**UVC disinfection mobile robot**

**Who needs it and why**
- A rental firm lets units to hospitals, schools and hotels, to disinfect closed rooms overnight with UV-C light.
- Untrained hands move the units, and vans carry them weekly. Repairs happen in the firm's own depot.

**Goals**
- Drives itself, finds its way indoors, and lights the room in every direction.
- At least 160 W of lamp power, from tubes any electrical wholesaler stocks.
- Runs 2.5 h at an average 280 W from a 37 V battery.
- Reaches 0.7 m/s and turns on the spot within a 750 mm circle.
- Climbs 5° ramps; crosses 8 mm sills and dips.
- Sees bed legs and feet at shin height, ahead and to both sides.

**Limits**
- 450 mm wide, 650 mm long, 1,750 mm high; 60 kg.
- Stays upright when tilted 10° any way.
- Takes 150 N sideways at its highest point with the base held, and 3 g jolts in the van.
- Indoor use, wiped daily with disinfectant. Outside parts live in their own UV-C.

**Safety**
- An emergency stop acts on lamps and drive without software. From full speed on a level mopped floor it stops within 0.3 m.
- Lamps go out within 0.5 s of a room door opening. Radio senders on the doors are supplied.

**Must fit**
- The firm's docks: two contacts 22.5 mm apart, centred 126 mm above the floor, 42 V, 3 A.
- The firm's spare chargers: 5.5 x 2.1 mm plug.

**Service**
- Tubes changed on site with hand tools.
- Battery or drive wheel changed in the depot within 30 minutes.

**Business**
- 400 units a year.
- Mid-priced: cost counts, but a unit off hire costs more than a better part.
- The maker has assembly, machining, electronics and metal-fabrication shops, with suppliers for mouldings, castings, extrusions, coatings and circuit boards.

**Design reasoning**

**1. Lamps first, because they set the height**

160 W needs six 30 W tubes (180 W); five give 150 W. The alternative is eleven 15 W tubes of about half the length, with nearly twice the holders, leads and spares. I take six T8 tubes, 894.6 mm long with G13 ends.

A one-sided lamp panel would have to turn to cover a room, so the tubes stand in a ring round a fixed column. The heights add up: deck 495, column 948, top plate and cap to 1,500, camera stub to 1,550 mm.

The column is one 6063 extrusion with 2.2 mm walls, six ribs and six reflecting channels. It also forms the screw ports and hides the leads from the UV. A folded column would need separate reflectors and screw blocks.

The tubes sit about 2 mm behind a line across the ribs. Set 10 mm farther out they would stand 8 mm proud, and a bed rail could break one. The depth costs some light sideways.

**2. Turning in 750 mm puts the drive wheels near the middle**

With the axle 7 mm ahead of centre, the farthest corner swings at √(277² + 180²) = 330 mm, a 661 mm circle. Drive wheels at one end would swing the other end far outside the limit. Four 70 mm casters stand at the corners.

The robot weighs 569 N (58 × 9.81). On casters turned inward alone it would tip under about 46 N sideways at 1.5 m (569 × 0.12 / 1.5). So four outriggers, folded from 4 mm steel, are welded under the pan between casters and drive wheels. They reach 220 mm out and stand 12 mm off the floor for sills and dips. Their soles touch 213 mm out, after a lean of 0.13 (12 / 93), and raise the limit to about 56 N ((569 × (0.213 − 0.35 × 0.13) − 152 × 0.076) / 1.5); the sprung tyre on that side, 76 mm inside the soles, helps to tip it. With half the weight on each of two, the steel beside the pan bears 113 N/mm² (285 × 37 / (35 × 4² / 6)).

Six rigid wheels would leave the drive wheels hanging in a dip. Each drive wheel therefore sits on a 140 mm swing arm with ±4.2°, or 10 mm, of travel. Its spring (2.5 mm wire, 26 mm outside, seven coils) is about 4.4 N/mm. Compressed from 70 to 41 mm it gives 127 N, and with the wheel's own weight each tyre presses with about 152 N.

**3. Drive torque and grip**

- Ramp: 58 × 9.81 × sin 5° = 50 N, plus about 10 N rolling, is 2.1 N m a wheel. The motors give 3.5 N m rated and 7 N m peak.
- Sill: a caster climbing 8 mm needs 0.83 of its load, about 110 N for the front pair (0.83 × (569 − 304) / 2). That is 3.9 N m a wheel, a little over the rated torque. The drive wheels need more to climb it from rest. The step meets the tyre 32.5 mm ahead of the axle, where the arm's lever raises 152 N to 198 N (152 × 140 / 107.5). That takes 6.4 N m each, close to the peak, and friction above 0.5.
- Braking: the pivot is 70 mm high and the arm 140 mm long, so each newton of braking takes half a newton off the tyre. At friction 0.3 a tyre holds 0.3 × 152 / 1.15 = 40 N, and the two hold 79 N. Downhill the computer must limit the speed to 0.5 m/s: from 0.8 m/s a stop on a wet 5° ramp would take 0.64 m (0.8² × 58 / 2 / (79 − 50)), from 0.5 m/s it takes 0.25 m.

Only 51 mm lies between battery tray and tyre, too little for a geared motor in line with the wheel. Hub motors with built-in bearings and encoder need no gearbox. The axle enters each arm from below and is clamped there, so a wheel comes out with its lead attached.

**4. Battery on the floor of the chassis**

280 W × 2.5 h = 700 Wh. A 37 V, 20.8 Ah pack holds 770 Wh and weighs 7 kg. It stands in a tub between the wheels, where it helps stability most. A tray, foam pads and a screwed strap hold it. It lifts out upwards through the equipment shelf, so the robot stays on its wheels.

**5. A slot through the body for the lidar**

A lidar on the column would look over feet and bed legs. Mine looks out of a slot from 212 to 262 mm above the floor. The slot's back wall follows the edges of the 270° field. A depth camera behind the nose window looks ahead.

**6. The tower's load goes round the hood's skin**

150 N at the top gives 150 × 1.055 = 158 N m at the deck. That is 576 N on the worst of six M6 column screws (158 / (3 × 0.0915)). A 1.2 mm deck alone would flex, so a 2 mm seat with folded beams doubles it. Six M6 screws on the bevels pass the load to posts and shelf, and from there to the 3 mm uprights and, through four ledges, to the lower shell. Shell walls up to the deck would save the posts, but would leave the shelf's units at the bottom of a box 220 mm deep.

Hood, column, ballasts and screen form one module with one plug. With the plug pulled and six screws out, it lifts off.

**7. Stopping without software**

There are two stops: one in the rear, only 185 mm above the floor, and one on top of the cap, which a standing person reaches. Their closed contacts, in series, feed the lamp and drive relay coils and the driver's quick-stop input. Lamps drop at once; the driver brakes by its own firmware before a delayed relay, which needs none, cuts its supply. The door receiver's contact also lies in the lamp relay's coil circuit, so a lost link puts the lamps out too. Antenna and receiver sit under a plastic cap, since metal would screen them. The receiver stands 49 mm off the middle; at 55 mm it would lie on two lampholder screws. The cap's stop has a plug that parts when the cap is lifted. That opens the circuit, so the lamps stay out until it is plugged in again.

**8. Making 400 a year**

- Chassis, shelf, frames and shell: laser-cut steel, mostly folded, 1.2 to 3 mm, with 4 mm outriggers and 8 mm caster pads. No dedicated tools; flanges must leave the press brake room. Chassis and shell are welded before powder coating.
- Stop well: spun, with a 3.5 mm inside corner radius.
- Swing arms, insulator and brass charging strips: milled. Sleeves, spring seats, cap carrier and stub: turned.
- Axle clamps: sawn from bar.
- Cap: vacuum formed ASA with draft, painted against the UV.
- Power board: our own 170 x 110 mm FR4 board with fuses and relays.
- Bought: motors, casters, battery, tubes, holders, ballasts, lidar, cameras, computer, driver, router, door receiver and connectors.

**9. Assembly and service**

1. Weld and coat the chassis; fit arms, springs and casters.
2. Fit out the welded shell, lower it on and screw it from below.
3. Add the equipment shelf, upper frame, battery, strap and computer.
4. Build the lamp module on a bench, lower it and fasten the bevels.
5. Fit tubes, cap and stub, then the vent panel with fan and speaker.
6. Fit wheels and lidar from below.

Leads from tubes, antenna, camera, receiver and the cap's stop run down inside the column. Each motor lead has a slack bow for the arm's travel and plugs in under the pan. For a tube change, unscrew the stub by hand, lift the cap, loosen one set screw and turn the tube a quarter. Before the cap goes back, its stop is plugged in; the button belongs at the rear.

**10. Check against the brief**

- Lamp power: met, 180 W all round.
- Run time: met when new, 770 / 280 = 2.75 h. The margin is gone at 91% capacity; a larger pack, or the buyer's answer on changing packs that early, is still open. The brake coils and presence sensors come on top and may together take 28 W at most (770 / 2.5 − 280); to be measured.
- Supply: met, 37 V.
- Speed: met, 0.8 m/s. Turning circle: met, 661 mm; the outriggers swing inside it, at √(132² + 220²) = 257 mm.
- Ramp: met on torque (2.1 of 3.5 N m) and grip (60 of 79 N, wet). Sills and dips: to be tested; from rest, an 8 mm sill takes nearly the peak torque, and at friction 0.3 the tyres slip. A run-up must be worked out; to grip at 0.3 from rest, the tyres would have to be about 380 mm across.
- Shin-height view: met by the slot and 270° field. Finding its way: the sensors are drawn; the navigation software isn't shown and has to be proved.
- Size: met. The body is 360 mm wide, 546 mm long over the charging strips and 1,550 mm high. A caster swung sideways reaches 145 + 25 + 35 = 205 mm from the middle, inside the outriggers, which make the robot 440 mm wide. Mass: not shown yet; 58 kg as drawn, 57 for the pieces and about 1 for the leads, to be confirmed on the scales. Brakes, presence sensors, tube guard, handles and lashing points together have 2 kg left (60 − 58); if they need more, the frame must get lighter.
- Tilt: an estimated centre of mass 350 mm high gives about 19° with casters turned inward; to be tested.
- 150 N at the top and 3 g jolts: the column screws hold the 150 N (576 N, against 11.6 kN proof load for an M6 of class 8.8). Their threads in the column, the beams and the 3 g loads have to be worked out; the seat beyond the beams' ends and the whole tower are to be tested. Handles and lashing points for the van aren't in the model yet.
- Disinfectant and UV-C: finishes, tyres and stop buttons to be tested. Alcohol crazes the acrylic of both windows, so another material has to be chosen.
- Stop: missed; the relays need no software, but the braking relies on the driver's firmware. The stops' contacts must at once cut the drive relay and the coils of spring-applied brakes with a hand release, 2.8 N m a wheel (40 × 0.07), which may widen the hubs; tyre and side plate are 13 mm apart (176 − 163). A hub with such a brake has to be worked out. 79 N / 58 kg gives 0.23 m at friction 0.3, and brakes that close in 0.05 s add 0.04 m; to be tested.
- Door: designed for 0.3 s; to be tested.
- Dock and charger: met, with strips 22.5 mm apart, centred 126 mm up, and a 5.5 x 2.1 mm jack. A full charge takes about 7 h (20.8 / 3) plus the taper at the end.
- Tube change: hand tools suffice, but the 9 mm left for fingers round the tubes, and the plug under the cap, are to be tried; if fingers can't grip, the channels must be wider. Depot times: to be tested.
- Cost: not costed.

Weak spots:
- A free-standing robot leans on to its outriggers under about 46 N sideways at 1.5 m, and tips under about 56 N; to be tested. The 450 mm limit leaves the outriggers only 5 mm more a side, so we must ask the buyer for width.
- A bed's corner can still reach a tube between two ribs. A guard across the channels has to be designed before release.
- Nothing detects a person left in the room; the operator must clear it. Presence sensors must find it empty with the robot at rest, since driving would trip them, before the lamp relay can close; a sleeper is the case to test. Which sensors, and where they stand, has to be worked out.
- There is no mechanical brake, and unpowered the robot creeps on a slope. The brakes will hold it; with them, a stop from 0.5 m/s down a wet 5° ramp takes 0.28 m (0.5² × 58 / 2 / (79 − 50) + 0.5 × 0.05).
- Wheels need trestles, and springs need the shell off.

The model that follows has neither the brakes nor the presence sensors. People could be hurt without them, so we release no robot until both are in.

design.py (build123d, millimetres) builds the pieces and their assembly, and ends with product, the parts list, where each made piece names the folder of its shop programs. Its other words: bodies: what moves as one, the first standing still; joins: how the copies of a body hold; joints: a tree, each at 0 in the pose drawn; holds_by: the pair that keeps a setting, or hand, or load; stops: copies that meet at the end of a range; rolls: how it runs on the floor; springs: their two ends; cables: drawn only; order: each copy with the way it comes from, and how far; show: about six seconds of the product at work; along: threaded on before the wire is fixed; yearly: how many are made in a year; spec: the ratings, loads, sizes and flows of such a product; drives: what moves each axis. Part 1 of 3:

FILE: design.py
"""Square-base UV-C disinfection robot: two sprung hub motors, four casters and six T8 tubes round a fixed column.

The nose points to -y. Frame and skin pieces share the robot's origin, on the floor under the middle of the body.
"""

import math

from build123d import *


# ---- Sheet
SKIN_T, BRACKET_T, FRAME_T = 1.2, 2, 3
CLEAR = {3: 3.4, 4: 4.5, 5: 5.5, 6: 6.6, 8: 8.5, 12: 12.5}  # screw: clearance hole
WIDE = {4: 5.4, 5: 6.6, 6: 7.6}  # screw: hole where folded or welded pieces meet
CLINCH = {3: (4.2, 6.3, 1.5), 4: (5.4, 7.9, 2), 5: (6.4, 8.7, 2), 6: (8.7, 11, 4)}  # nut: hole, body, height
STANDOFF_D, STANDOFF_L = {3: 4.2, 4: 7.1}, 10
TENON_PLAY = 0.2  # of a tenon in its slot, where it places a piece for welding
GROMMET_D, GROMMET_BORE = 32, 27
LEAD_GROMMET_D, LEAD_GROMMET_BORE, CAMERA_GROMMET_BORE = 18, 3.4, 4.4  # the bare hole passes the lead's plug

# ---- Body
HALF_W, HALF_L = 180, 270
INNER_X, INNER_Y = HALF_W - SKIN_T, HALF_L - SKIN_T
SKIRT_Z, SEAM_Z, SEAM_GAP, DECK_Z, BEVEL = 110, 363, 1.5, 495, 20
SLOT_Z0, SLOT_Z1, SLOT_END_Y, SLOT_WALL_Y, SLOT_WALL_X = 212, 262, -25, -170, 40  # the flanks leave the lidar 270 degrees
NOSE_R = 20
WINDOW_W, WINDOW_H, WINDOW_Z, WINDOW_LAP = 83, 32, 139, 5
PORT_W, PORT_H, PORT_SCREWS = 18, 10, [(x, -256) for x in (-15, 15)]
SCREEN_W, SCREEN_L, SCREEN_Y, LCD_W, LCD_L = 190, 106, -175, 165, 100
BEVEL_PITCH = 170
SHELL_SCREW_X, SHELL_SCREW_YS = 168, (-238, -130, 116, 248)

# ---- Rear face, as (x, z)
VENT_W, VENT_H, VENT_Z = 191, 85, 305
VENT_SCREWS = [(x, VENT_Z + z) for x in (-90.5, 90.5) for z in (-37.5, 37.5)]
MESH_Z, MESH_PITCH, MESH_COLUMNS, MESH_ROWS, MESH_D = 282, 5, 35, 5, 3.5
STOP_AT, WELL_D, WELL_DEPTH, WELL_R = (80, 185), 58, 35, 3.5
SOCKET_AT, SOCKET_W, SOCKET_H, SOCKET_RIM, SOCKET_DEPTH = (0, 200), 63, 43, 3, 35
JACK_AT, BUTTON_AT, BUTTON_HOLE = (-75, 192), (-111, 192), 22.3
STRIP_L, STRIP_W, STRIP_T, STRIP_R, STRIP_Z, STRIP_PITCH = 86, 16, 11, 6, 126, 22.5
STRIP_SCREW_X, STRIP_TAP, STRIP_DRILL = 28, 7, 8.5
INSULATOR_W, INSULATOR_H, INSULATOR_T, INSULATOR_POCKET = 112, 50, 9, 4
TERMINAL_T, WAVE_T = 0.8, 0.5  # the wave washer keeps the contact tight as the insulator creeps
STRIP_ROWS = (-STRIP_PITCH / 2, STRIP_PITCH / 2)
STUDS = [(x, z) for x in (-50, 50) for z in (-18, 18)]  # about the insulator's middle
INSULATOR_HOLES = STUDS + [(x, z) for x in (-STRIP_SCREW_X, STRIP_SCREW_X) for z in STRIP_ROWS]
SONARS = [(x, 88.5) for x in (-15, 15)]
TAB_X, TAB_Z = 60, 70
TAB_GAP, INSULATOR_GAP = 3, 3  # to the chassis, as the shell is lowered over it

# ---- Running gear
AXLE_Y, TYRE_D, TYRE_W, WHEEL_X, RIM_D = -7, 140, 52, 137, 116
AXLE_Z = TYRE_D / 2  # on the floor; off it the drive wheels hang 10 lower
AXLE_D, AXLE_FLATS, AXLE_END_X = 16, 13, 86
TUB_Z, TUB_HALF, PAN_X, PAN_Y = 43, 93, 176, 262
TUB_FLOOR_Z, TUB_INSIDE, PAN_Z = TUB_Z + FRAME_T, TUB_HALF - FRAME_T, SKIRT_Z - FRAME_T
CASTER_X, CASTER_Y, CASTER_TRAIL, CASTER_D, CASTER_W, FORK_R, FORK_W = 145, 202, 25, 70, 28, 30, 44
STEM_L, WELD_NUT_PILOT = 25, 14.8
CASTER_PAD_T, CASTER_PAD_W, CASTER_PAD_END = 8, 50, 159
OUTRIGGER_T, OUTRIGGER_W, OUTRIGGER_X, OUTRIGGER_ROOT, OUTRIGGER_SOLE, OUTRIGGER_Z = 4, 35, 220, 125, 20, 12
OUTRIGGER_Y, OUTRIGGER_WAY_Y, OUTRIGGER_WAY_D = 114.5, 8.5, 10  # from the axle, clear of the swinging casters; the ways pass the shell's screws
WHEEL_WAY_W, WHEEL_WAY_L, WHEEL_WAY_R = TYRE_W + 5, TYRE_D + 6, 8
LEAD_X, LEAD_WAY_W, WALL_WAY_TOP = 66, 14, 96  # the motor's lead runs forward over a slot, and leaves the tub beside the arm
AXLE_WAY_X, AXLE_WAY_END, AXLE_WAY_W, AXLE_WAY_TOP = LEAD_X - LEAD_WAY_W / 2, 120, 30, 88  # the axle comes up through pan and upright with its lead on
PLATE_SCREW_X, PLATE_SCREW_Y = 166, 77
UPRIGHT_X, WING_END, WING_ROOT, WING_TIP = 77, 235, 60, 30  # inner face, and the wings that carry the casters' load
UPRIGHT_END_PLAY, UPRIGHT_FOOT_PLAY = 1.5, 1  # it rests on its wings, and clears the folded tub
UPRIGHT_HALF, UPRIGHT_FOOT_Z, WALL_X = TUB_INSIDE - UPRIGHT_END_PLAY, TUB_FLOOR_Z + UPRIGHT_FOOT_PLAY, UPRIGHT_X + FRAME_T
UPRIGHT_TENON, UPRIGHT_TENON_Y, EAR_CORNER = 20, 66, 12  # the shell's slot passes the ears' cut corners
# The arm is twice as long as its pivot is high, so a newton of braking takes half a newton off the tyre. Its pivot lies ahead of the tub
ARM_X, ARM_W, ARM_L, ARM_BOSS, ARM_BACK, ARM_BELLY, ARM_TAIL, ARM_SWING = 96, 20, 140, 14, 24, -6, 0.5, 4.2  # 10 up and down at the wheel
PIVOT_Y, ARM_END = AXLE_Y - ARM_L, ARM_L + 65
NOTCH_W, NOTCH_CHAMFER, ARM_TAP, ARM_DRILL = AXLE_D + 0.1, 0.5, 16, 19
ARM_TOP = [(0, ARM_BOSS), (ARM_L - 55, ARM_BOSS), (ARM_L - 29, ARM_BACK), (ARM_END, ARM_BACK)]  # (y, z) from the pivot
ARM_BOTTOM = [(ARM_END, ARM_TAIL), (ARM_L + 43, ARM_TAIL), (ARM_L + 30, -ARM_BOSS), (0, -ARM_BOSS)]
BUSH_D, BUSH_BORE, BUSH_L, BUSH_CHAMFER, BUSH_OVERSIZE = 18, 16, 9, 0.5, 0.04
BUSH_FLANGE, BUSH_FLANGE_D, ARM_PLAY = 1, 24, 0.6
SLEEVE_D, SLEEVE_BORE, SLEEVE_CHAMFER = BUSH_BORE - 0.05, 8.2, 0.5  # it is clamped between two lugs, on 119 mm2 at each end
SLEEVE_L = ARM_W + 2 * BUSH_FLANGE + ARM_PLAY
LUG_GAP = SLEEVE_L + 0.2  # as welded; the bolt draws the lugs on to the sleeve
LUG_TENON, LUG_TENON_Y, LUG_WALL_PLAY = 30, 10, 1  # y is from the pivot
LUG_XS = [ARM_X + s * (LUG_GAP + FRAME_T) / 2 for s in (-1, 1)]
CLAMP_L, CLAMP_T, CLAMP_SCREW_Y = 44, 12, 15
RECESS_L = CLAMP_L + 1.5  # in the arm's underside
CLAMP_Z = AXLE_Z - AXLE_FLATS / 2 - CLAMP_T  # it bears on the axle, 0.5 clear of the arm
SPRING_D, SPRING_WIRE, SPRING_COILS, SPRING_L, SPRING_FREE = 26, 2.5, 7, 41, 70  # 127 N as fitted: the casters stay down at rated torque
SEAT_T, SEAT_H, SEAT_SPIGOT, SEAT_LEAD = 2, 8, 20, 1
SEAT_Z = AXLE_Z + ARM_BACK
PERCH_Z = SEAT_Z + 2 * SEAT_T + SPRING_L
PERCH_SCREWS, BUMP_Y, BUMP_H, BUMP_STUD = [(y, 165) for y in (-30, 30)], 51, 30, 18  # from the axle
PLUG_AT, PLUG_TURN, PLUG_THREAD, PLUG_FLAT, PLUG_PLAY = (46, -134), 30, 20, 9, 0.4  # the motors' sockets face down through the pan, ahead of the tub
PLUG_D, PLUG_H, PLUG_TAIL, PLUG_LEAD_DROP, SPIGOT_D, SPIGOT_L, SOCKET_BACK = 22, 28, 24, 21, 16, 13, 24

# ---- Inside the body
BATTERY_W, BATTERY_L, BATTERY_H, BATTERY_PORT, BATTERY_PORT_DEPTH = 112, 146, 195, (-25, 175), 6
PAD_L, PAD_T, PAD_R, PAD_Y, PAD_SQUEEZE = BATTERY_W - 8, 8, 4, 42, 2  # below and above: they take up 2 either way in the height of a pack
BATTERY_Z, BATTERY_PLAY = TUB_FLOOR_Z + BRACKET_T + PAD_T - PAD_SQUEEZE, 1.5
TRAY_X, TRAY_Y, TRAY_H = BATTERY_W / 2 + BATTERY_PLAY + BRACKET_T, BATTERY_L / 2 + BATTERY_PLAY + BRACKET_T, 40
TRAY_SIDE_SHORT, TRAY_END_SHORT = 14, 5
STRAP_Z, STRAP_W, STRAP_X, STRAP_SCREW_X = BATTERY_Z + BATTERY_H + PAD_T - PAD_SQUEEZE, 40, 58, 75
BAY_W, BAY_FRONT, BAY_REAR = 2 * (STRAP_X + FRAME_T), -84, 108  # the battery is unplugged and lifted out through the shelf
LIDAR_Y, LIDAR_Z, LIDAR_W, LIDAR_HEAD = -210, 165, 60, 45
LIDAR_SCREWS = [(x, y) for x in (-22, 22) for y in (-20, 20)]
LIDAR_FEET = [(x, LIDAR_Y + y) for x in (-57, 57) for y in (-18, 20)]
LIDAR_WAY_X, LIDAR_WAY_Y = 48, -150
DEPTH_CAMERA_Y, DEPTH_CAMERA_XS = -243, (-22.5, 22.5)
SHELF_Z, SHELF_X, SHELF_FRONT, SHELF_REAR = 271, 174.5, -237, 232
SHELF_TOP, SHELF_SCREW_X, SHELF_SCREW_Y = SHELF_Z + FRAME_T, 98, 70
SHELF_SCREWS = [(x, AXLE_Y + y) for x in (-SHELF_SCREW_X, SHELF_SCREW_X) for y in (-SHELF_SCREW_Y, SHELF_SCREW_Y)]
FRONT_WAY, REAR_WAY, MOTOR_WAYS = (0, -120), (132, 150), [(45, -120), (-45, -120)]
COMPUTER_AT, COMPUTER_Z, COMPUTER_W, COMPUTER_H = (0, AXLE_Y), SHELF_Z + STANDOFF_L, 180, 45
COMPUTER_HOLES, COMPUTER_PORTS, COMPUTER_PORT_Z = [(x, y) for x in (-96, 96) for y in (-45, 45)], [-75 + 19 * k for k in range(8)], 30
DRIVER_AT, DRIVER_H, DRIVER_HOLES = (-55, -188), 33, [(x, y) for x in (-70, 70) for y in (-30, 30)]
DRIVER_PORTS = {"supply": (20, 30), "left": (50, 30), "right": (-20, 30), "CAN": (-50, 30), "halt": (45, 0), "left brake": (45, -16), "right brake": (45, -32)}
CONVERTER_AT, CONVERTER_H, CONVERTER_HOLES, CONVERTER_PORTS = (85, -188), 28, [(0, -42), (0, 42)], {"in": (0, 22), "out": (0, -22)}
GYRO_AT, GYRO_H, GYRO_HOLES = (126, AXLE_Y), 12, [(-19, 0), (19, 0)]
DUCT_W, DUCT_H, DUCT_DEPTH, DUCT_RELIEF = VENT_W - 22, VENT_H - 9, 14, 2 * SKIN_T + 0.2
FAN_AT, FAN_W, FAN_T, FAN_HOLES = (-25, VENT_Z), 60, 15, [(x, z) for x in (-25, 25) for z in (-25, 25)]
SPEAKER_AT, SPEAKER_W, SPEAKER_HOLES = (50, VENT_Z), 42, [(x, z) for x in (-17, 17) for z in (-17, 17)]
BOARD_AT, BOARD_W, BOARD_L, BOARD_T = (25, 172), 170, 110, 1.6  # its fuses stand behind the vent panel
BOARD_Z, BOARD_HOLES = SHELF_Z + STANDOFF_L, [(x, y) for x in (-80, 0, 80) for y in (-50, 50)] + [(66, 10), (-78, 2)]
BOARD_PORTS = {
    "battery": (68, 28), "drive": (46, 2), "lamps": (-76, 13), "converter": (-44, 10), "dock": (76, 38), "jack": (71, 50), "fan": (-8, 31),
    "left brake": (50, -48), "right brake": (67, -48), "halt": (35, -48), "stop": (23, -48), "lidar": (10, -48), "button": (-12, -48),
    "sonar 1": (-25, -48), "sonar 2": (-40, -48), "serial": (-55, -48), "module": (-68, -48), "door": (-76, -26),
}
COUPLER_AT, COUPLER_HOLES, COUPLER_H, COUPLER_TOP, COUPLER_HOOD_Y = (-88, 160), [(0, -48), (0, 48)], 22, 54, 21  # the lamp module's one plug
COUPLER_INS = {"lamps": (12, -20), "module": (12, -32), "speaker": (0, -10), "LAN": (-12, -32), "camera": (0, -32), "USB": (-12, -10), "door": (-12, -20)}
COUPLER_OUTS = {"ballast 1": (11, 34), "ballast 2": (11, 22), "ballast 3": (11, 9), "camera": (0, 28), "door": (0, 18), "USB": (0, 9),
                "speaker": (-11, 9), "interface": (-11, 17), "router": (-11, 25), "LAN": (-11, 34), "stop": (0, 37)}
SUPPORT_X, SUPPORT_HALF, FOOT_X, FOOT_YS = 175.5, 190, 163, (-135, -50, 50, 135)
LEDGE_L, LEDGE_H = 60, 22
BRACE_Z, BRACE_TOP, BRACE_FLANGE, ARCH_W, ARCH_Z = 300, 430, 22, 210, 372
UPPER_Z, UPPER_FRONT, UPPER_REAR, UPPER_X, UPPER_RIM = 376, -225, 155, 134, 24
HANGER_X, HANGER_YS, HANGER_W = 146, (-165, 80), 50
SEAT_UNDERSIDE, SEAT_FRONT, BEAM_Y, BEAM_W, BEAM_H, BEAM_L = DECK_Z - SKIN_T - BRACKET_T, -247, 98, 20, 30, 300
BALLAST_XS, BALLAST_H, BALLAST_HOLES = (80, 0, -80), 30, [(0, -115), (0, 115)]
BALLAST_IN, BALLAST_LOW, BALLAST_HIGH = 98, 66, 36
INTERFACE_AT, INTERFACE_HOLES = (25, -183), [(x, y) for x in (-55, 55) for y in (-35, 35)]
INTERFACE_Z = UPPER_Z - BRACKET_T + STANDOFF_L
INTERFACE_PORTS = {"supply": (-38, 28), "speaker": (-18, 28), "USB": (2, 28), "LAN": (-42, -12), "screen": (25, -10)}
ROUTER_AT, ROUTER_H, ROUTER_HOLES = (-88, -178), 22, [(0, -37), (0, 37)]
ROUTER_PORTS = {"antenna": (20, 20), "supply": (-2, 20), "computer": (-22, 20), "interface": (5, -14)}

# ---- Lamp column
COLUMN_Y, COLUMN_H, LAMPS = 25, 948, 6  # a tube has 1.4 of end play
RIB_R, RIB_W, CHANNEL_R, CHANNEL_W, COLUMN_WALL = 98, 45, 58, 30, 2.2
SCREW_PORT_R, SCREW_PORT_TAP = 91.5, 18
LAMP_R, TUBE_D, TUBE_L, PIN_PITCH, HOLDER_H, HOLDER_SCREW_Y, LEAD_Z, LOCK_Z = 80, 26, 894.6, 12.7, 26, 8, 13, 8  # T8 tube with G13 caps
LAMP_ANGLES = [30 + 360 / LAMPS * k for k in range(LAMPS)]
RIB_ANGLES = [360 / LAMPS * k for k in range(LAMPS)]
TOP_ANGLES = [a for a in RIB_ANGLES if a % 180]
TOP_Z, TOP_D, TOP_T, ANTENNA_R, ANTENNA_ANGLE = DECK_Z + COLUMN_H, 232, 4, 60, 60
RECEIVER_AT, RECEIVER_H, RECEIVER_HOLES, RECEIVER_PORT = (-49, 0), 20, [(0, -31), (0, 31)], (0, -12)  # the door interlock's, under the cap
CAP_D, CAP_H, CAP_R, CAP_Z = 248, 100, 30, 1500
CAP_T, CAP_DRAFT = 2.5, 1.5  # plastic, since it covers the antennas
TOP_STOP_AT, STOP_PLUG_H = (0, 70), 16  # the second stop, on the cap behind the stub
CARRIER_H = CAP_Z - CAP_T - TOP_Z - TOP_T
CARRIER_D, CARRIER_BORE, CARRIER_PCD, CARRIER_TAP, CARRIER_DRILL = 54, 22, 40, 10, 13
PILOT_D, PILOT_H, RELIEF_D, RELIEF_H, SPIGOT_H = 45.6, 1.2, 39.5, 3, 14  # above the carrier's shoulder
CAMERA_SCREWS, CAMERA_FLANGE, CAMERA_TAP, CAMERA_DRILL = [(-15.5, 0), (15.5, 0)], 2, 8, 10
STUB_D, STUB_H, STUB_CHAMFER = 62, 50, 0.5
STUB_THREAD, STUB_PITCH, STUB_THREAD_L, STUB_BORE, PANE_D, PANE_T = 42, 1.5, 14, 40.4, 50, 2
CAP_HOLE, STUB_RECESS = PILOT_D + 0.4, PANE_D + 0.4

UP, DOWN, LEFT, RIGHT, AHEAD, BEHIND = (0, 0, 1), (0, 0, -1), (1, 0, 0), (-1, 0, 0), (0, -1, 0), (0, 1, 0)
SIDES = (1, -1)  # the robot's left is +x
ON_BASE = (Align.CENTER, Align.CENTER, Align.MIN)
FRONT_FACE, REAR_FACE = Plane.XZ.offset(HALF_L), Plane.XZ.offset(-HALF_L)
ROOT_HALF = math.sqrt(0.5)


def polar(r, angle):
    return r * math.cos(math.radians(angle)), r * math.sin(math.radians(angle))


def about(centre, offsets):
    return [(centre[0] + a, centre[1] + b) for a, b in offsets]


def at(point, way=UP):
    """The place at point whose z runs along way."""
    return Plane(point, x_dir=(0, 1, 0) if way[0] else (1, 0, 0), z_dir=way).location


def on_bevel(side, y, depth=0):
    """The place on the axis of a bevel screw, depth under the skin."""
    inward = BEVEL / 2 + depth * ROOT_HALF
    return at((side * (HALF_W - inward), y, DECK_Z - inward), (side, 0, 1))


SHELL_SCREWS = [(s * SHELL_SCREW_X, y) for s in SIDES for y in SHELL_SCREW_YS]
CASTERS = [(s * CASTER_X, y) for y in (-CASTER_Y, CASTER_Y) for s in SIDES]
PLATE_SCREWS = [(s * PLATE_SCREW_X, AXLE_Y + end * PLATE_SCREW_Y) for s in SIDES for end in SIDES]
PLUGS = [Pos(s * PLUG_AT[0], PLUG_AT[1], PAN_Z) * Rot(0, 0, -s * PLUG_TURN) for s in SIDES]
STRAP_SCREWS = [(s * STRAP_SCREW_X, AXLE_Y) for s in SIDES]
HANGERS = [(s * HANGER_X, y) for s in SIDES for y in HANGER_YS]
BEVEL_YS = (-BEVEL_PITCH, 0, BEVEL_PITCH)
END_FEET, MIDDLE_FEET = ([(s * FOOT_X, COLUMN_Y + y) for s in SIDES for y in ys] for ys in (FOOT_YS[::3], FOOT_YS[1:3]))
SHELF_WAYS = [FRONT_WAY, REAR_WAY, *MOTOR_WAYS]
SHELF_M4 = about(DRIVER_AT, DRIVER_HOLES) + about(CONVERTER_AT, CONVERTER_HOLES) + about(COUPLER_AT, COUPLER_HOLES)
UPPER_M4 = [p for x in BALLAST_XS for p in about((x, COLUMN_Y), BALLAST_HOLES)] + about(ROUTER_AT, ROUTER_HOLES)
COLUMN_SCREWS = [polar(SCREW_PORT_R, a) for a in RIB_ANGLES]
TOP_SCREWS = [polar(SCREW_PORT_R, a) for a in TOP_ANGLES]
HOLDER_SCREWS = [p for a in LAMP_ANGLES for p in about(polar(LAMP_R, a), [polar(s * HOLDER_SCREW_Y, a + 90) for s in SIDES])]
CARRIER_SCREWS = [polar(CARRIER_PCD / 2, a) for a in (45, 135, 225, 315)]
ANTENNA_AT, RECEIVER_WAY = polar(ANTENNA_R, ANTENNA_ANGLE), polar(ANTENNA_R, ANTENNA_ANGLE + 180)  # over the hollows of two ribs
STOP_PLUG_AT = polar(ANTENNA_R, ANTENNA_ANGLE + 60)  # over a third


# ---- Features that many pieces share
def folded(t, *corners):
    """The section of a folded sheet. The metal lies left of the line through corners; each bend's inside radius is t."""
    line = [Vector(*c) for c in corners]
    left = [Vector(0, 0, 1).cross(b - a).normalized() for a, b in zip(line, line[1:])]
    back = [p + (m + n) * (t / (1 + m.dot(n))) for p, m, n in zip(line, left[:1] + left, left + left[-1:])]
    with BuildSketch() as section:
        Polygon(*line, *reversed(back), align=None)
        for k in range(1, len(line) - 1):
            outer, inner = (line[k], back[k]) if left[k - 1].cross(left[k]).Z > 0 else (back[k], line[k])
            fillet(section.vertices().sort_by_distance(outer)[0], 2 * t)
            fillet(section.vertices().sort_by_distance(inner)[0], t)
    return section.sketch


def holes(plane, places, d, reach=FRAME_T + 1):
    """Round holes at places on plane, reaching to both sides of it."""
    with Locations(*[plane.location * Pos(*p) for p in places]):
        Hole(d / 2, reach)


def windows(plane, places, width, height, radius, reach=FRAME_T + 1):
    """Windows with round corners, like holes."""
    with BuildSketch(plane) as outline:
        with Locations(*places):
            RectangleRounded(width, height, radius)
    extrude(outline.sketch, reach, both=True, mode=Mode.SUBTRACT)


def block(xs, ys, zs, mode=Mode.ADD):
    """A block between two x, two y and two z."""
    with Locations(tuple(sum(pair) / 2 for pair in (xs, ys, zs))):
        Box(*(abs(b - a) for a, b in (xs, ys, zs)), mode=mode)


def trim(xs, ys, zs):
    block(xs, ys, zs, Mode.SUBTRACT)


def turned(*profile):
    """A body of revolution about z through the points (radius, z)."""
    with BuildSketch(Plane.XZ) as half:
        Polygon(*profile, align=None)
    revolve(half.sketch, Axis.Z)


def open_box(t, half_x, half_y, height, side_short, end_short):
    """A floor on z = 0 with four walls folded up; sides and ends stop short of the corners."""
    for plane, half, run in ((Plane.XZ, half_x, half_y - side_short), (Plane.YZ, half_y, half_x - end_short)):
        extrude(plane * folded(t, (-half, height), (-half, 0), (half, 0), (half, height)), run, both=True)


def sockets(places, z, width=12, length=8):
    """Keyed sockets that stand on a unit's top at z."""
    with Locations(*[(x, y, z) for x, y in places]):
        Box(width, length, 5, align=ON_BASE)
        with Locations((0, length / 2, 0)):
            Box(3, 2, 4, align=ON_BASE)


def behind_slot():
    """What lies behind the slot's back wall, less a land for the wall to stand on."""
    end, land = HALF_W + 1, 3
    end_y = SLOT_WALL_Y + (SLOT_END_Y - SLOT_WALL_Y) * (end - SLOT_WALL_X) / (INNER_X - SLOT_WALL_X)
    with BuildSketch() as room:
        with Locations((0, land)):
            Polygon((-SLOT_WALL_X, SLOT_WALL_Y), (SLOT_WALL_X, SLOT_WALL_Y), (end, end_y), (end, HALF_L), (-end, HALF_L), (-end, end_y), align=None)
    return room.sketch


# ---- Skin
def make_left_panel():
    with BuildPart() as panel:
        extrude(Plane.XZ * folded(SKIN_T, (160, SKIRT_Z), (HALF_W, SKIRT_Z), (HALF_W, SEAM_Z)), HALF_L, both=True)
        trim((0, HALF_W), (-HALF_L, SLOT_END_Y), (SLOT_Z0, SLOT_Z1))
        trim((0, HALF_W), (-HALF_L, NOSE_R - HALF_L), (0, SLOT_Z0))
        trim((0, HALF_W), (INNER_Y - 0.3, HALF_L), (0, SKIRT_Z + 4))  # corner relief
        windows(Plane.XY.offset(SKIRT_Z), [(WHEEL_X, AXLE_Y)], TYRE_W + 10, TYRE_D + 20, 3)  # room for the tyre
        holes(Plane.XY.offset(SKIRT_Z), [(SHELL_SCREW_X, y) for y in SHELL_SCREW_YS], CLINCH[4][0])
    return panel.part


def make_right_panel():
    with BuildPart() as panel:
        add(mirror(make_left_panel(), Plane.YZ, mode=Mode.PRIVATE))
    return panel.part


def make_rear_panel():
    with BuildPart() as panel:
        extrude(Plane.YZ * folded(SKIN_T, (HALF_L, TAB_Z), (HALF_L, SEAM_Z), (HALF_L - 11, SEAM_Z)), INNER_X, both=True)
        for s in SIDES:
            trim((s * TAB_X, s * HALF_W), (0, HALF_L), (0, SKIRT_Z))
        with BuildSketch(REAR_FACE):
            with Locations((0, VENT_Z)):
                RectangleRounded(VENT_W + 1.2, VENT_H + 1.2, 2.6)
            with Locations(SOCKET_AT):
                Rectangle(SOCKET_W - 2 * SOCKET_RIM + 0.3, SOCKET_H - 2 * SOCKET_RIM + 0.3)
            with Locations(*[(0, STRIP_Z + z) for z in STRIP_ROWS]):
                SlotOverall(STRIP_L + 3, STRIP_W + 3)
        extrude(amount=SKIN_T, mode=Mode.SUBTRACT)
        holes(REAR_FACE, [STOP_AT], WELL_D)
        holes(REAR_FACE, [BUTTON_AT], BUTTON_HOLE)
        holes(REAR_FACE, [JACK_AT], 8.2)
        holes(REAR_FACE, SONARS, 18.3)
    return panel.part


def make_brow():
    with BuildPart() as brow:
        extrude(Plane.YZ * folded(SKIN_T, (-246, SEAM_Z), (-HALF_L, SEAM_Z), (-HALF_L, SLOT_Z1), (0, SLOT_Z1)), INNER_X, both=True)
        extrude(behind_slot(), SEAM_Z, mode=Mode.SUBTRACT)
        holes(Plane.XY.offset(SEAM_Z), PORT_SCREWS, CLINCH[3][0])
    return brow.part


def make_nose():
    with BuildPart() as nose:
        with BuildSketch(Plane.XY.offset(SKIRT_Z)):
            RectangleRounded(2 * HALF_W, 2 * HALF_L, NOSE_R)
            RectangleRounded(2 * INNER_X, 2 * INNER_Y, NOSE_R - SKIN_T, mode=Mode.SUBTRACT)
        extrude(amount=SLOT_Z0 - SKIRT_Z)
        split(bisect_by=Plane.XZ.offset(HALF_L - NOSE_R))
        windows(FRONT_FACE, [(0, WINDOW_Z)], WINDOW_W, WINDOW_H, 1.5)
    return nose.part


def make_nose_top():
    with BuildPart() as top:
        with BuildSketch(Plane.XY.offset(SLOT_Z0 - SKIN_T)):
            RectangleRounded(2 * INNER_X, 2 * INNER_Y, NOSE_R - SKIN_T)
            add(behind_slot(), mode=Mode.SUBTRACT)
            with Locations((0, LIDAR_Y)):
                Circle(LIDAR_W / 2 + 2, mode=Mode.SUBTRACT)
        extrude(amount=SKIN_T)
    return top.part


def make_slot_wall():
    half = [(SLOT_WALL_X, SLOT_WALL_Y), (INNER_X, SLOT_END_Y), (INNER_X, SLOT_END_Y + 18)]
    with BuildPart() as wall:
        extrude(Plane.XY.offset(SLOT_Z0) * folded(SKIN_T, *[(-x, y) for x, y in reversed(half)], *half), SLOT_Z1 - SLOT_Z0)
    return wall.part


def make_hood():
    """One blank: the deck, four bevels and four walls. Its corners are slit, to be welded and ground"""
    tangent, slope, knee = 2 * SKIN_T * math.tan(math.pi / 8), BEVEL / ROOT_HALF, DECK_Z - BEVEL
    with BuildPart() as hood:
        for angle, half, run, lap in ((0, HALF_W, HALF_L, 0), (90, HALF_L, HALF_W, SKIN_T + 0.1)):
            short, long = run - BEVEL - tangent, run - 1.7
            for turn in (Rot(0, 0, angle), Rot(0, 0, angle + 180)):
                extrude(turn * (Plane.XZ * folded(SKIN_T, (half - BEVEL / 2, knee + BEVEL / 2), (half - BEVEL, DECK_Z), (0, DECK_Z))), short, both=True)
                lower = folded(SKIN_T, (half, knee - 4), (half, knee), (half - 1, knee + 1))
                extrude(turn * (Plane.XZ * lower), long, both=True)
                with BuildSketch(Plane(turn * at((half, 0, knee), (1, 0, 1)))):
                    Polygon((-long, tangent), (long, tangent), (long, 1 / ROOT_HALF), (short, slope - tangent), (-short, slope - tangent), (-long, 1 / ROOT_HALF), align=None)
                extrude(amount=-SKIN_T)
                with BuildSketch(Plane(turn * at((half, 0, SEAM_Z + SEAM_GAP), LEFT))):
                    Rectangle(2 * (run - lap), knee - SEAM_Z - SEAM_GAP - 2 * tangent, align=(Align.CENTER, Align.MIN))
                extrude(amount=-SKIN_T)
        windows(Plane.XY.offset(DECK_Z), [(0, SCREEN_Y)], SCREEN_W + 0.6, SCREEN_L + 0.6, 3.3)
        windows(FRONT_FACE, [(0, SEAM_Z)], PORT_W + 2, 2 * PORT_H + 3, 1)
        column_holes(Plane((0, COLUMN_Y, DECK_Z)), COLUMN_SCREWS, GROMMET_D)
        with Locations(*[on_bevel(s, COLUMN_Y + y) for s in SIDES for y in BEVEL_YS]):
            Hole(6, 4)  # the screws' heads sink in, and bear on the column seat
    return hood.part


def column_holes(plane, screws, way):
    """What a plate at either end of the column needs: holes for its screws, the lampholders and the leads."""
    holes(plane, screws, CLEAR[6])
    holes(plane, HOLDER_SCREWS, CLEAR[3])
    holes(plane, [(0, 0)], way)


def make_vent_panel():
    with BuildPart() as panel:
        with BuildSketch():
            RectangleRounded(VENT_W, VENT_H, 2)
            with Locations((0, MESH_Z - VENT_Z)), GridLocations(MESH_PITCH, MESH_PITCH, MESH_COLUMNS, MESH_ROWS):
                Circle(MESH_D / 2, mode=Mode.SUBTRACT)
        extrude(amount=SKIN_T)
        holes(Plane.XY, about((0, -VENT_Z), VENT_SCREWS), CLEAR[3])
    return panel.part


def make_vent_frame():
    """The ledge behind the vent panel"""
    with BuildPart() as frame:
        with BuildSketch():
            RectangleRounded(VENT_W + 28, VENT_H + 22, 5)
            RectangleRounded(VENT_W - 20, VENT_H - 7, 2, mode=Mode.SUBTRACT)
            RectangleRounded(VENT_W - 7, VENT_H - 20, 2, mode=Mode.SUBTRACT)
        extrude(amount=BRACKET_T)
        holes(Plane.XY, about((0, -VENT_Z), VENT_SCREWS), CLINCH[3][0])
    return frame.part


def make_fan_duct():
    """Covers the vent's holes from inside, so that fan and speaker work through all of them; it comes out with the panel"""
    with BuildPart() as duct:
        open_box(SKIN_T, DUCT_W / 2, DUCT_H / 2, DUCT_DEPTH, DUCT_RELIEF, DUCT_RELIEF)
        face = Plane((0, -VENT_Z, 0))
        holes(face, [FAN_AT], FAN_W - 4)
        holes(face, [SPEAKER_AT], SPEAKER_W - 10)
        holes(face, about(FAN_AT, FAN_HOLES), CLINCH[4][0])
        holes(face, about(SPEAKER_AT, SPEAKER_HOLES), CLINCH[3][0])
    return duct.part


def make_ledge():
    """About its nut, inside a side panel: it ties the shelf's corner, and so the lamp tower's foot, to the shell"""
    wall = INNER_X - FOOT_X
    with BuildPart() as ledge:
        extrude(Plane.XZ * folded(BRACKET_T, (-10, SHELF_Z - BRACKET_T), (wall, SHELF_Z - BRACKET_T), (wall, SHELF_Z + LEDGE_H)), LEDGE_L / 2, both=True)
        holes(Plane.XY.offset(SHELF_Z), [(0, 0)], CLINCH[5][0])
    return ledge.part


def cup(inside_d, depth, inside_r, t, hole):
    """The half section of a spun cup whose inside floor lies at z = 0."""
    with BuildSketch(Plane.XZ) as half:
        r = inside_d / 2
        Polygon((hole / 2, -t), (r + t, -t), (r + t, depth), (r, depth), (r, 0), (hole / 2, 0), align=None)
        fillet(half.vertices().sort_by_distance((r + t, -t))[0], inside_r + t)
        fillet(half.vertices().sort_by_distance((r, 0))[0], inside_r)
    return half.sketch


def make_stop_well():
    with BuildPart() as well:
        revolve(cup(WELL_D, WELL_DEPTH, WELL_R, SKIN_T, BUTTON_HOLE), Axis.Z)
    return well.part


def make_nose_window():
    with BuildPart() as pane:
        with BuildSketch():
            RectangleRounded(WINDOW_W + 2 * WINDOW_LAP, WINDOW_H + 2 * WINDOW_LAP, 3)
        extrude(amount=PANE_T)
    return pane.part


def make_charging_strip():
    with BuildPart() as strip:
        with BuildSketch():
            SlotOverall(STRIP_L, STRIP_W)
        extrude(amount=STRIP_T)
        fillet(strip.edges().group_by(Axis.Z)[-1], STRIP_R)
        screws = [(s * STRIP_SCREW_X, 0) for s in SIDES]
        holes(Plane.XY, screws, 4, STRIP_TAP)
        holes(Plane.XY, screws, 3.3, STRIP_DRILL)
    return strip.part


def make_insulator():
    with BuildPart() as insulator:
        Box(INSULATOR_W, INSULATOR_H, INSULATOR_T, align=ON_BASE)
        fillet(insulator.edges().filter_by(Axis.Z), 3)
        with BuildSketch(Plane.XY.offset(INSULATOR_T)):
            with Locations(*[(0, z) for z in STRIP_ROWS]):
                SlotOverall(STRIP_L + 0.3, STRIP_W + 0.3)
        extrude(amount=-INSULATOR_POCKET, mode=Mode.SUBTRACT)
        holes(Plane.XY, INSULATOR_HOLES, CLEAR[4], INSULATOR_T)
    return insulator.part


# ---- Lamp column
def column_section():
    """Six flat ribs with a reflecting channel between each two, and a screw port behind each rib."""
    corners = []
    for rib, lamp in zip(RIB_ANGLES, LAMP_ANGLES):
        corners += about(polar(RIB_R, rib), [polar(s * RIB_W / 2, rib - 90) for s in SIDES])
        corners += about(polar(CHANNEL_R, lamp), [polar(s * CHANNEL_W / 2, lamp - 90) for s in SIDES])
    with BuildSketch() as outside:
        Polygon(*corners, align=None)
        fillet(outside.vertices(), 3)
    with BuildSketch() as section:
        add(outside.sketch)
        offset(outside.sketch, -COLUMN_WALL, mode=Mode.SUBTRACT)
        with PolarLocations(SCREW_PORT_R, LAMPS):
            Circle(5)
            with Locations((2.5, 0)):
                Rectangle(5, 10)
            Circle(2.5, mode=Mode.SUBTRACT)
            Polygon((0, 0), polar(7, 150), polar(7, 210), align=None, mode=Mode.SUBTRACT)
    return section.sketch


def make_column():
    with BuildPart() as column:
        extrude(column_section(), COLUMN_H)
        holes(Plane.XY, COLUMN_SCREWS, 6, SCREW_PORT_TAP)
        holes(Plane.XY.offset(COLUMN_H), TOP_SCREWS, 6, SCREW_PORT_TAP)
        with Locations(*[Rot(0, 0, a) * at((CHANNEL_R, 0, z), LEFT) for a in LAMP_ANGLES for z in (LEAD_Z, COLUMN_H - LEAD_Z)]):
            Hole(LEAD_GROMMET_D / 2, 4)
    return column.part


def make_column_seat():
    """Doubles the deck, carries the screen's glass and leads the column's load into the bevel screws"""
    top, knee, lip = DECK_Z - SKIN_T, HALF_W - BEVEL - SKIN_T * math.tan(math.pi / 8), 16.5
    with BuildPart() as seat:
        section = folded(BRACKET_T, (knee + lip, top - lip), (knee, top), (-knee, top), (-knee - lip, top - lip))
        extrude(Plane.XZ.offset(-SEAT_FRONT) * section, SEAT_FRONT - COLUMN_Y - SUPPORT_HALF)
        windows(Plane.XY.offset(top), [(0, SCREEN_Y)], LCD_W + 1, LCD_L + 1, 1)
        windows(Plane.XY.offset(top), [(0, COLUMN_Y + 145)], 220, 50, 15)
        column_holes(Plane((0, COLUMN_Y, top)), COLUMN_SCREWS, GROMMET_D)
        holes(Plane.XY.offset(top), HANGERS, 4)
        with Locations(*[on_bevel(s, COLUMN_Y + y) for s in SIDES for y in BEVEL_YS]):
            Hole(WIDE[6] / 2, 5)
    return seat.part


def make_seat_beam():
    """Stiffens the seat before and behind the column, and ahead of the screen; y is from the column"""
    with BuildPart() as beam:
        section = folded(BRACKET_T, (BEAM_Y + BEAM_W, SEAT_UNDERSIDE), (BEAM_Y, SEAT_UNDERSIDE), (BEAM_Y, SEAT_UNDERSIDE - BEAM_H))
        extrude(Plane.YZ * section, BEAM_L / 2, both=True)
    return beam.part


def make_top_plate():
    with BuildPart() as plate:
        Cylinder(TOP_D / 2, TOP_T, align=ON_BASE)
        column_holes(Plane.XY, TOP_SCREWS, LEAD_GROMMET_D)
        holes(Plane.XY, CARRIER_SCREWS, CLEAR[4])
        holes(Plane.XY, [ANTENNA_AT, STOP_PLUG_AT], CLEAR[12])
        holes(Plane.XY, [RECEIVER_WAY], LEAD_GROMMET_D)
        holes(Plane.XY, about(RECEIVER_AT, RECEIVER_HOLES), 3)
    return plate.part


def make_cap_carrier():
    """A post on the top plate, with its shoulder at z = 0: the cap lies on it and is clamped by the stub, and the camera stands on its end"""
    r, bore, pilot, relief, spigot = CARRIER_D / 2, CARRIER_BORE / 2, PILOT_D / 2, RELIEF_D / 2, STUB_THREAD / 2
    with BuildPart() as carrier:
        turned((bore, -CARRIER_H), (r, -CARRIER_H), (r, 0), (pilot, 0), (pilot, PILOT_H - STUB_CHAMFER), (pilot - STUB_CHAMFER, PILOT_H), (relief, PILOT_H),
               (relief, PILOT_H + RELIEF_H), (spigot, PILOT_H + RELIEF_H), (spigot, SPIGOT_H - 1), (spigot - 1, SPIGOT_H), (bore, SPIGOT_H))
        for z, places, d, core, tap, drill in ((-CARRIER_H, CARRIER_SCREWS, 4, 3.3, CARRIER_TAP, CARRIER_DRILL), (SPIGOT_H, CAMERA_SCREWS, 3, 2.5, CAMERA_TAP, CAMERA_DRILL)):
            holes(Plane.XY.offset(z), places, d, tap)
            holes(Plane.XY.offset(z), places, core, drill)
    return carrier.part


def cap_outside(height):
    """The half section of the cap's outside, mouth up, from its top at z = 0."""
    slope = math.tan(math.radians(CAP_DRAFT))
    corner = (CAP_D / 2 - CAP_H * slope, 0)
    with BuildSketch(Plane.XZ) as half:
        Polygon((0, 0), corner, (corner[0] + height * slope, height), (0, height), align=None)
        fillet(half.vertices().sort_by_distance(corner)[0], CAP_R)
    return half.sketch


def make_cap():
    """Drawn as it lies in the forming tool."""
    with BuildPart() as cap:
        revolve(cap_outside(CAP_H), Axis.Z)
        offset(amount=-CAP_T, openings=cap.faces().sort_by(Axis.Z)[-1])
        holes(Plane.XY, [(0, 0)], CAP_HOLE)
        holes(Plane.XY, [(TOP_STOP_AT[0], -TOP_STOP_AT[1])], BUTTON_HOLE)  # y is turned over with the cap
    return cap.part


def make_stub():
    """Screws on to the cap carrier by hand."""
    r, bore, mouth, recess = STUB_D / 2, STUB_BORE / 2, STUB_THREAD / 2, STUB_RECESS / 2
    with BuildPart() as stub:
        turned((mouth + STUB_CHAMFER, 0), (r, 0), (r, STUB_H - STUB_CHAMFER), (r - STUB_CHAMFER, STUB_H), (recess, STUB_H), (recess, STUB_H - PANE_T),
               (bore, STUB_H - PANE_T), (bore, STUB_THREAD_L), (mouth, STUB_THREAD_L), (mouth, STUB_CHAMFER))
    return stub.part


def make_camera_window():
    with BuildPart() as pane:
        Cylinder(PANE_D / 2, PANE_T, align=ON_BASE)
    return pane.part


# ---- Chassis. Pieces that serve both sides are drawn for the left, with y from the axle.
def socket_section(play):
    """The thread of a motor's socket, with the flat that clocks it"""
    with BuildSketch() as section:
        Circle(PLUG_THREAD / 2 + play)
        with Locations((0, PLUG_FLAT + play)):
            Rectangle(PLUG_THREAD, PLUG_THREAD, align=(Align.CENTER, Align.MIN), mode=Mode.SUBTRACT)
    return section.sketch


def make_chassis_pan():
    front, rear = AXLE_Y - TUB_HALF, AXLE_Y + TUB_HALF
    floor = Plane.XY.offset(PAN_Z)
    with BuildPart() as pan:
        extrude(Plane.YZ * folded(FRAME_T, (-PAN_Y, PAN_Z), (front, PAN_Z), (front, TUB_Z), (rear, TUB_Z), (rear, PAN_Z), (PAN_Y, PAN_Z)), PAN_X, both=True)
        ends = pan.edges().filter_by(Axis.Z).group_by(Axis.Y)
        fillet(ends[0] + ends[-1], 14)
        tub = Plane((0, AXLE_Y, TUB_Z))
        windows(tub, [(s * WHEEL_X, 0) for s in SIDES], WHEEL_WAY_W, WHEEL_WAY_L, WHEEL_WAY_R)
        windows(tub, [(s * (AXLE_WAY_X + AXLE_WAY_END) / 2, 3) for s in SIDES], AXLE_WAY_END - AXLE_WAY_X, 68, 4)  # for the axle, its clamp and its lead
        wall, way_h = Plane.XZ.offset(-front), 2 * (WALL_WAY_TOP - TUB_Z)
        windows(wall, [(s * LEAD_X, TUB_Z) for s in SIDES], LEAD_WAY_W, way_h, 5, reach=TUB_HALF - AXLE_WAY_W / 2)  # for the motors' leads
        windows(wall, [(s * ARM_X, TUB_Z) for s in SIDES], LUG_GAP, way_h, 1.5, reach=4 * FRAME_T)  # for the arms
        with Locations(*[(s * (UPRIGHT_X + FRAME_T / 2), AXLE_Y + end * UPRIGHT_TENON_Y, TUB_Z) for s in SIDES for end in SIDES]):
            Box(FRAME_T + TENON_PLAY, UPRIGHT_TENON + TENON_PLAY, 2 * FRAME_T, mode=Mode.SUBTRACT)
        with Locations(*[(s * x, PIVOT_Y + LUG_TENON_Y, PAN_Z) for s in SIDES for x in LUG_XS]):
            Box(FRAME_T + TENON_PLAY, LUG_TENON + TENON_PLAY, 2 * FRAME_T, mode=Mode.SUBTRACT)
        for place in PLUGS:
            extrude(place * socket_section(PLUG_PLAY / 2), FRAME_T, mode=Mode.SUBTRACT)
        holes(Plane.XY.offset(TUB_Z), PLATE_SCREWS, WIDE[4])
        windows(floor, [(0, -PAN_Y)], 2 * LIDAR_WAY_X, 2 * (PAN_Y + LIDAR_WAY_Y), 6)  # the lidar comes out below, and air comes in
        windows(floor, [(0, PAN_Y)], INSULATOR_W + 2 * INSULATOR_GAP, 120, 6)  # lets the charging block pass
        holes(floor, CASTERS, CLEAR[12])
        holes(floor, SHELL_SCREWS, WIDE[4])
        holes(floor, LIDAR_FEET, CLINCH[4][0])
    return pan.part


def make_caster_pad():
    """About the caster's stem: it carries a knock on the wheel across to the upright's wing"""
    with BuildPart() as pad:
        block((WALL_X - CASTER_X, CASTER_PAD_END - CASTER_X), (-CASTER_PAD_W / 2, CASTER_PAD_W / 2), (0, CASTER_PAD_T))
        fillet(pad.edges().filter_by(Axis.Z).group_by(Axis.X)[-1], 5)
        Hole(WELD_NUT_PILOT / 2)
    return pad.part


def make_outrigger():
    """About its own middle in y: a foot beside the body that catches a leaning robot. It has two ways for one screw, so that one shape serves all four places"""
    with BuildPart() as outrigger:
        section = folded(OUTRIGGER_T, (OUTRIGGER_X - OUTRIGGER_SOLE, OUTRIGGER_Z), (OUTRIGGER_X, OUTRIGGER_Z), (OUTRIGGER_X, PAN_Z), (OUTRIGGER_ROOT, PAN_Z))
        extrude(Plane.XZ * section, OUTRIGGER_W / 2, both=True)
        holes(Plane.XY.offset(PAN_Z), [(SHELL_SCREW_X, s * OUTRIGGER_WAY_Y) for s in SIDES], OUTRIGGER_WAY_D, OUTRIGGER_T + 1)
    return outrigger.part


def make_upright():
    """Carries the spring bracket and the equipment shelf"""
    face = Plane.YZ.offset(UPRIGHT_X)
    with BuildPart() as upright:
        extrude(Plane.XZ * folded(FRAME_T, (SHELF_SCREW_X + 9, SHELF_Z), (UPRIGHT_X, SHELF_Z), (UPRIGHT_X, UPRIGHT_FOOT_Z)), UPRIGHT_HALF, both=True)
        chamfer(upright.edges().filter_by(Axis.X).group_by(Axis.Z)[0], 4)
        chamfer(upright.edges().filter_by(Axis.Z).group_by(Axis.X)[-1], EAR_CORNER)
        with BuildSketch(face):
            Polygon((-WING_END, SKIRT_Z), (WING_END, SKIRT_Z), (WING_END, SKIRT_Z + WING_TIP), (UPRIGHT_HALF, SKIRT_Z + WING_ROOT),
                    (-UPRIGHT_HALF, SKIRT_Z + WING_ROOT), (-WING_END, SKIRT_Z + WING_TIP), align=None)
        extrude(amount=FRAME_T)
        roots = upright.edges().filter_by(Axis.X).filter_by(lambda e: abs(abs(e.center().Y) - UPRIGHT_HALF) < 0.01)
        fillet(roots.filter_by_position(Axis.Z, SKIRT_Z - 1, SKIRT_Z + WING_ROOT + 1), 5)
        windows(face, [(0, SHELF_Z)], 2 * SHELF_SCREW_Y - 40, 44, 6, reach=40)
        windows(face, [(0, TUB_Z)], AXLE_WAY_W, 2 * (AXLE_WAY_TOP - TUB_Z), 8)
        with Locations(*[(UPRIGHT_X + FRAME_T / 2, s * UPRIGHT_TENON_Y, TUB_Z) for s in SIDES]):
            Box(FRAME_T, UPRIGHT_TENON, UPRIGHT_FOOT_Z - TUB_Z, align=ON_BASE)
        windows(face, [(s * 60, 218) for s in SIDES], 36, 36, 8)
        holes(face, PERCH_SCREWS, CLINCH[6][0])
        holes(Plane.XY.offset(SHELF_Z), [(SHELF_SCREW_X, s * SHELF_SCREW_Y) for s in SIDES], CLINCH[6][0])
    return upright.part


def make_pivot_lug():
    """About the pivot: a gusset that hangs on its tenon in the corner between the pan and the tub's front wall"""
    back, top, corner = ARM_L - TUB_HALF - LUG_WALL_PLAY, PAN_Z - AXLE_Z, FRAME_T + 1
    with BuildPart() as lug:
        with BuildSketch():
            Circle(ARM_BOSS)
            Polygon((-ARM_BOSS, 0), (0, -ARM_BOSS), (back, -ARM_BOSS), (back, top - corner), (back - corner, top), (-ARM_BOSS, top), align=None)
            with Locations((LUG_TENON_Y, top)):
                Rectangle(LUG_TENON, 2 * FRAME_T)
            Circle(CLEAR[8] / 2, mode=Mode.SUBTRACT)
        extrude(amount=FRAME_T)
    return lug.part


def make_dock_channel():
    """Shrouds the rear sensors and backs the tab against the dock."""
    half = [(TAB_X, TAB_Z), (TAB_X, PAN_Z - BRACKET_T), (TAB_X + 20, PAN_Z - BRACKET_T)]
    with BuildPart() as channel:
        section = folded(BRACKET_T, *[(-x, z) for x, z in reversed(half)], *half)
        extrude(Plane.XZ.offset(TAB_GAP - INNER_Y) * section, INNER_Y - TAB_GAP - AXLE_Y - TUB_HALF - 5.5)
    return channel.part


def make_side_plate():
    """The black plate that closes the wheel well."""
    outside, foot_half, knee = PAN_X + BRACKET_T, TUB_INSIDE - FRAME_T - 0.5, TUB_FLOOR_Z + 2 * BRACKET_T + 1
    with BuildPart() as plate:
        extrude(Plane.XZ * folded(BRACKET_T, (PLATE_SCREW_X - 8, TUB_FLOOR_Z), (outside, TUB_FLOOR_Z), (outside, SKIRT_Z - 1)), TUB_HALF, both=True)
        with BuildSketch(Plane.YZ):
            for s in SIDES:
                Polygon(*[(s * foot_half, TUB_Z), (s * TUB_HALF, TUB_Z), (s * TUB_HALF, knee + 4), (s * foot_half, knee)][::s], align=None)
        extrude(amount=outside, mode=Mode.SUBTRACT)
        windows(Plane.XY.offset(TUB_FLOOR_Z), [(WHEEL_X, 0)], WHEEL_WAY_W, WHEEL_WAY_L, WHEEL_WAY_R)
        holes(Plane.XY.offset(TUB_FLOOR_Z), [(PLATE_SCREW_X, s * PLATE_SCREW_Y) for s in SIDES], CLINCH[4][0])
    return plate.part

def make_swing_arm():
    """About its pivot. The motor's axle enters the notch from below, and the spring's seat stands over it"""
    with BuildPart() as arm:
        with BuildSketch(Plane.YZ):
            with BuildLine():
                Polyline(*ARM_TOP, *ARM_BOTTOM)
                ThreePointArc((0, -ARM_BOSS), (-ARM_BOSS, 0), (0, ARM_BOSS))
            make_face()
        extrude(amount=ARM_W / 2, both=True)
        fillet(arm.edges().filter_by(Axis.X).filter_by_position(Axis.Y, ARM_BOSS, ARM_END - 1), 7)
        fillet(arm.edges().filter_by(Axis.X).group_by(Axis.Y)[-1], 2)
        trim((-ARM_W, ARM_W), (ARM_L - NOTCH_W / 2, ARM_L + NOTCH_W / 2), (-ARM_BOSS, AXLE_FLATS / 2))
        trim((-ARM_W, ARM_W), (ARM_L - RECESS_L / 2, ARM_L + RECESS_L / 2), (-ARM_BOSS, ARM_BELLY))
        notch = arm.edges().filter_by(Axis.X).filter_by_position(Axis.Y, ARM_L - NOTCH_W, ARM_L + NOTCH_W)
        chamfer(notch.group_by(Axis.Z)[0], NOTCH_CHAMFER)
        holes(Plane.YZ, [(0, 0)], BUSH_D, ARM_W)
        chamfer(arm.edges().filter_by(GeomType.CIRCLE).filter_by(lambda e: abs(e.radius - BUSH_D / 2) < 0.01 and abs(e.arc_center.Y) < 0.01), BUSH_CHAMFER)
        screws = [(0, ARM_L + s * CLAMP_SCREW_Y) for s in SIDES]
        holes(Plane.XY.offset(ARM_BELLY), screws, 6, ARM_TAP)
        holes(Plane.XY.offset(ARM_BELLY), screws, 5, ARM_DRILL)
        holes(Plane.XY, [(0, ARM_L)], 5, ARM_BACK)
    return arm.part


def make_axle_clamp():
    with BuildPart() as clamp:
        Box(ARM_W, CLAMP_L, CLAMP_T, align=ON_BASE)
        holes(Plane.XY, [(0, s * CLAMP_SCREW_Y) for s in SIDES], CLEAR[6], CLAMP_T)
    return clamp.part


def make_pivot_sleeve():
    with BuildPart() as sleeve:
        Cylinder(SLEEVE_D / 2, SLEEVE_L, align=ON_BASE)
        chamfer(sleeve.edges().filter_by(GeomType.CIRCLE), SLEEVE_CHAMFER)
        Hole(SLEEVE_BORE / 2)
    return sleeve.part


def make_spring_seat():
    bore, r, spigot = CLEAR[5] / 2, SPRING_D / 2, SEAT_SPIGOT / 2
    with BuildPart() as seat:
        turned((bore, 0), (r, 0), (r, SEAT_T), (spigot, SEAT_T), (spigot, SEAT_H - SEAT_LEAD), (spigot - SEAT_LEAD, SEAT_H), (bore, SEAT_H))
    return seat.part


def make_spring():
    return make_ring(SPRING_D - 2 * SPRING_WIRE, SPRING_D, SPRING_L)


def make_spring_bracket():
    with BuildPart() as bracket:
        top = PERCH_SCREWS[0][1] + 12
        extrude(Plane.XZ * folded(FRAME_T, (WALL_X, top), (WALL_X, PERCH_Z), (ARM_X + SPRING_D / 2, PERCH_Z)), BUMP_Y + 12, both=True)
        holes(Plane.YZ.offset(WALL_X), PERCH_SCREWS, CLEAR[6])
        holes(Plane.XY.offset(PERCH_Z), [(ARM_X, 0)], CLINCH[5][0])
        holes(Plane.XY.offset(PERCH_Z), [(ARM_X, s * BUMP_Y) for s in SIDES], CLEAR[6])
    return bracket.part


def make_battery_tray():
    with BuildPart() as tray:
        open_box(BRACKET_T, TRAY_X, TRAY_Y, TRAY_H, TRAY_SIDE_SHORT, TRAY_END_SHORT)
    return tray.part


def make_battery_strap():
    """Hangs from the shelf into the bay, and goes on after the battery."""
    half = [(STRAP_X, STRAP_Z), (STRAP_X, SHELF_TOP), (STRAP_SCREW_X + 10, SHELF_TOP)]
    with BuildPart() as strap:
        extrude(Plane.XZ * folded(FRAME_T, *[(-x, z) for x, z in reversed(half)], *half), STRAP_W / 2, both=True)
        holes(Plane.XY.offset(SHELF_TOP), [(s * STRAP_SCREW_X, 0) for s in SIDES], WIDE[5])
    return strap.part


def make_battery_pad():
    with BuildPart() as pad:
        with BuildSketch():
            RectangleRounded(PAD_L, STRAP_W, PAD_R)
        extrude(amount=PAD_T)
    return pad.part


def make_lidar_bracket():
    """A bridge that is screwed under the pan and carries the lidar; its front tab holds the depth camera"""
    half = [(LIDAR_WAY_X + 18, PAN_Z), (LIDAR_WAY_X - 8, PAN_Z), (LIDAR_WAY_X - 8, LIDAR_Z)]
    with BuildPart() as bracket:
        section = folded(BRACKET_T, *half, *[(-x, z) for x, z in reversed(half)])
        extrude(Plane.XZ.offset(-LIDAR_Y - LIDAR_W / 2) * section, LIDAR_W - 4)
        extrude(Plane.YZ * folded(BRACKET_T, (LIDAR_Y, LIDAR_Z), (DEPTH_CAMERA_Y, LIDAR_Z), (DEPTH_CAMERA_Y, WINDOW_Z - 12)), 32, both=True)
        holes(Plane.XY.offset(PAN_Z), LIDAR_FEET, CLEAR[4])
        holes(Plane.XY.offset(LIDAR_Z), about((0, LIDAR_Y), LIDAR_SCREWS), CLEAR[3])
        holes(Plane.XZ.offset(-DEPTH_CAMERA_Y), [(x, WINDOW_Z) for x in DEPTH_CAMERA_XS], CLEAR[3])
        holes(Plane.XZ.offset(-DEPTH_CAMERA_Y), [(0, WINDOW_Z)], 14)
    return bracket.part


# ---- Upper frame
def make_equipment_shelf():
    top = Plane.XY.offset(SHELF_Z)
    with BuildPart() as shelf:
        block((-SHELF_X, SHELF_X), (SHELF_FRONT, SHELF_REAR), (SHELF_Z, SHELF_TOP))
        fillet(shelf.edges().filter_by(Axis.Z), 6)
        windows(top, [(0, (BAY_FRONT + BAY_REAR) / 2)], BAY_W, BAY_REAR - BAY_FRONT, 6)
        windows(top, [BOARD_AT, DRIVER_AT], 110, 64, 12)
        holes(top, SHELF_WAYS, GROMMET_D)
        holes(top, SHELF_SCREWS, WIDE[6])
        holes(top, END_FEET, WIDE[5])
        holes(top, MIDDLE_FEET + STRAP_SCREWS, CLINCH[5][0])
        holes(top, about(BOARD_AT, BOARD_HOLES), STANDOFF_D[3])
        holes(top, about(COMPUTER_AT, COMPUTER_HOLES), STANDOFF_D[4])
        holes(top, SHELF_M4, CLINCH[4][0])
        holes(top, about(GYRO_AT, GYRO_HOLES), 3)
    return shelf.part


def make_deck_support():
    """Backs the seam and ends in three posts behind the bevel, between which a driver reaches its foot; y is from the column."""
    knee, lip = HALF_W + DECK_Z - BEVEL - (SKIN_T + BRACKET_T) / ROOT_HALF - SUPPORT_X, 17
    with BuildPart() as support:
        section = folded(BRACKET_T, (FOOT_X - 10, SHELF_TOP), (SUPPORT_X, SHELF_TOP), (SUPPORT_X, knee), (SUPPORT_X - lip, knee + lip))
        extrude(Plane.XZ * section, SUPPORT_HALF, both=True)
        windows(Plane.YZ.offset(SUPPORT_X), [(s * 92, DECK_Z) for s in SIDES], 112, 220, 15, reach=lip + 3)
        windows(Plane.YZ.offset(SUPPORT_X), [(y, 312) for y in (-110, 0, 110)], 75, 40, 12)
        holes(Plane.XY.offset(SHELF_TOP), [(FOOT_X, y) for y in FOOT_YS], WIDE[5])
        with Locations(*[on_bevel(1, y) for y in BEVEL_YS]):
            Hole(CLINCH[6][0] / 2, 8)
    return support.part
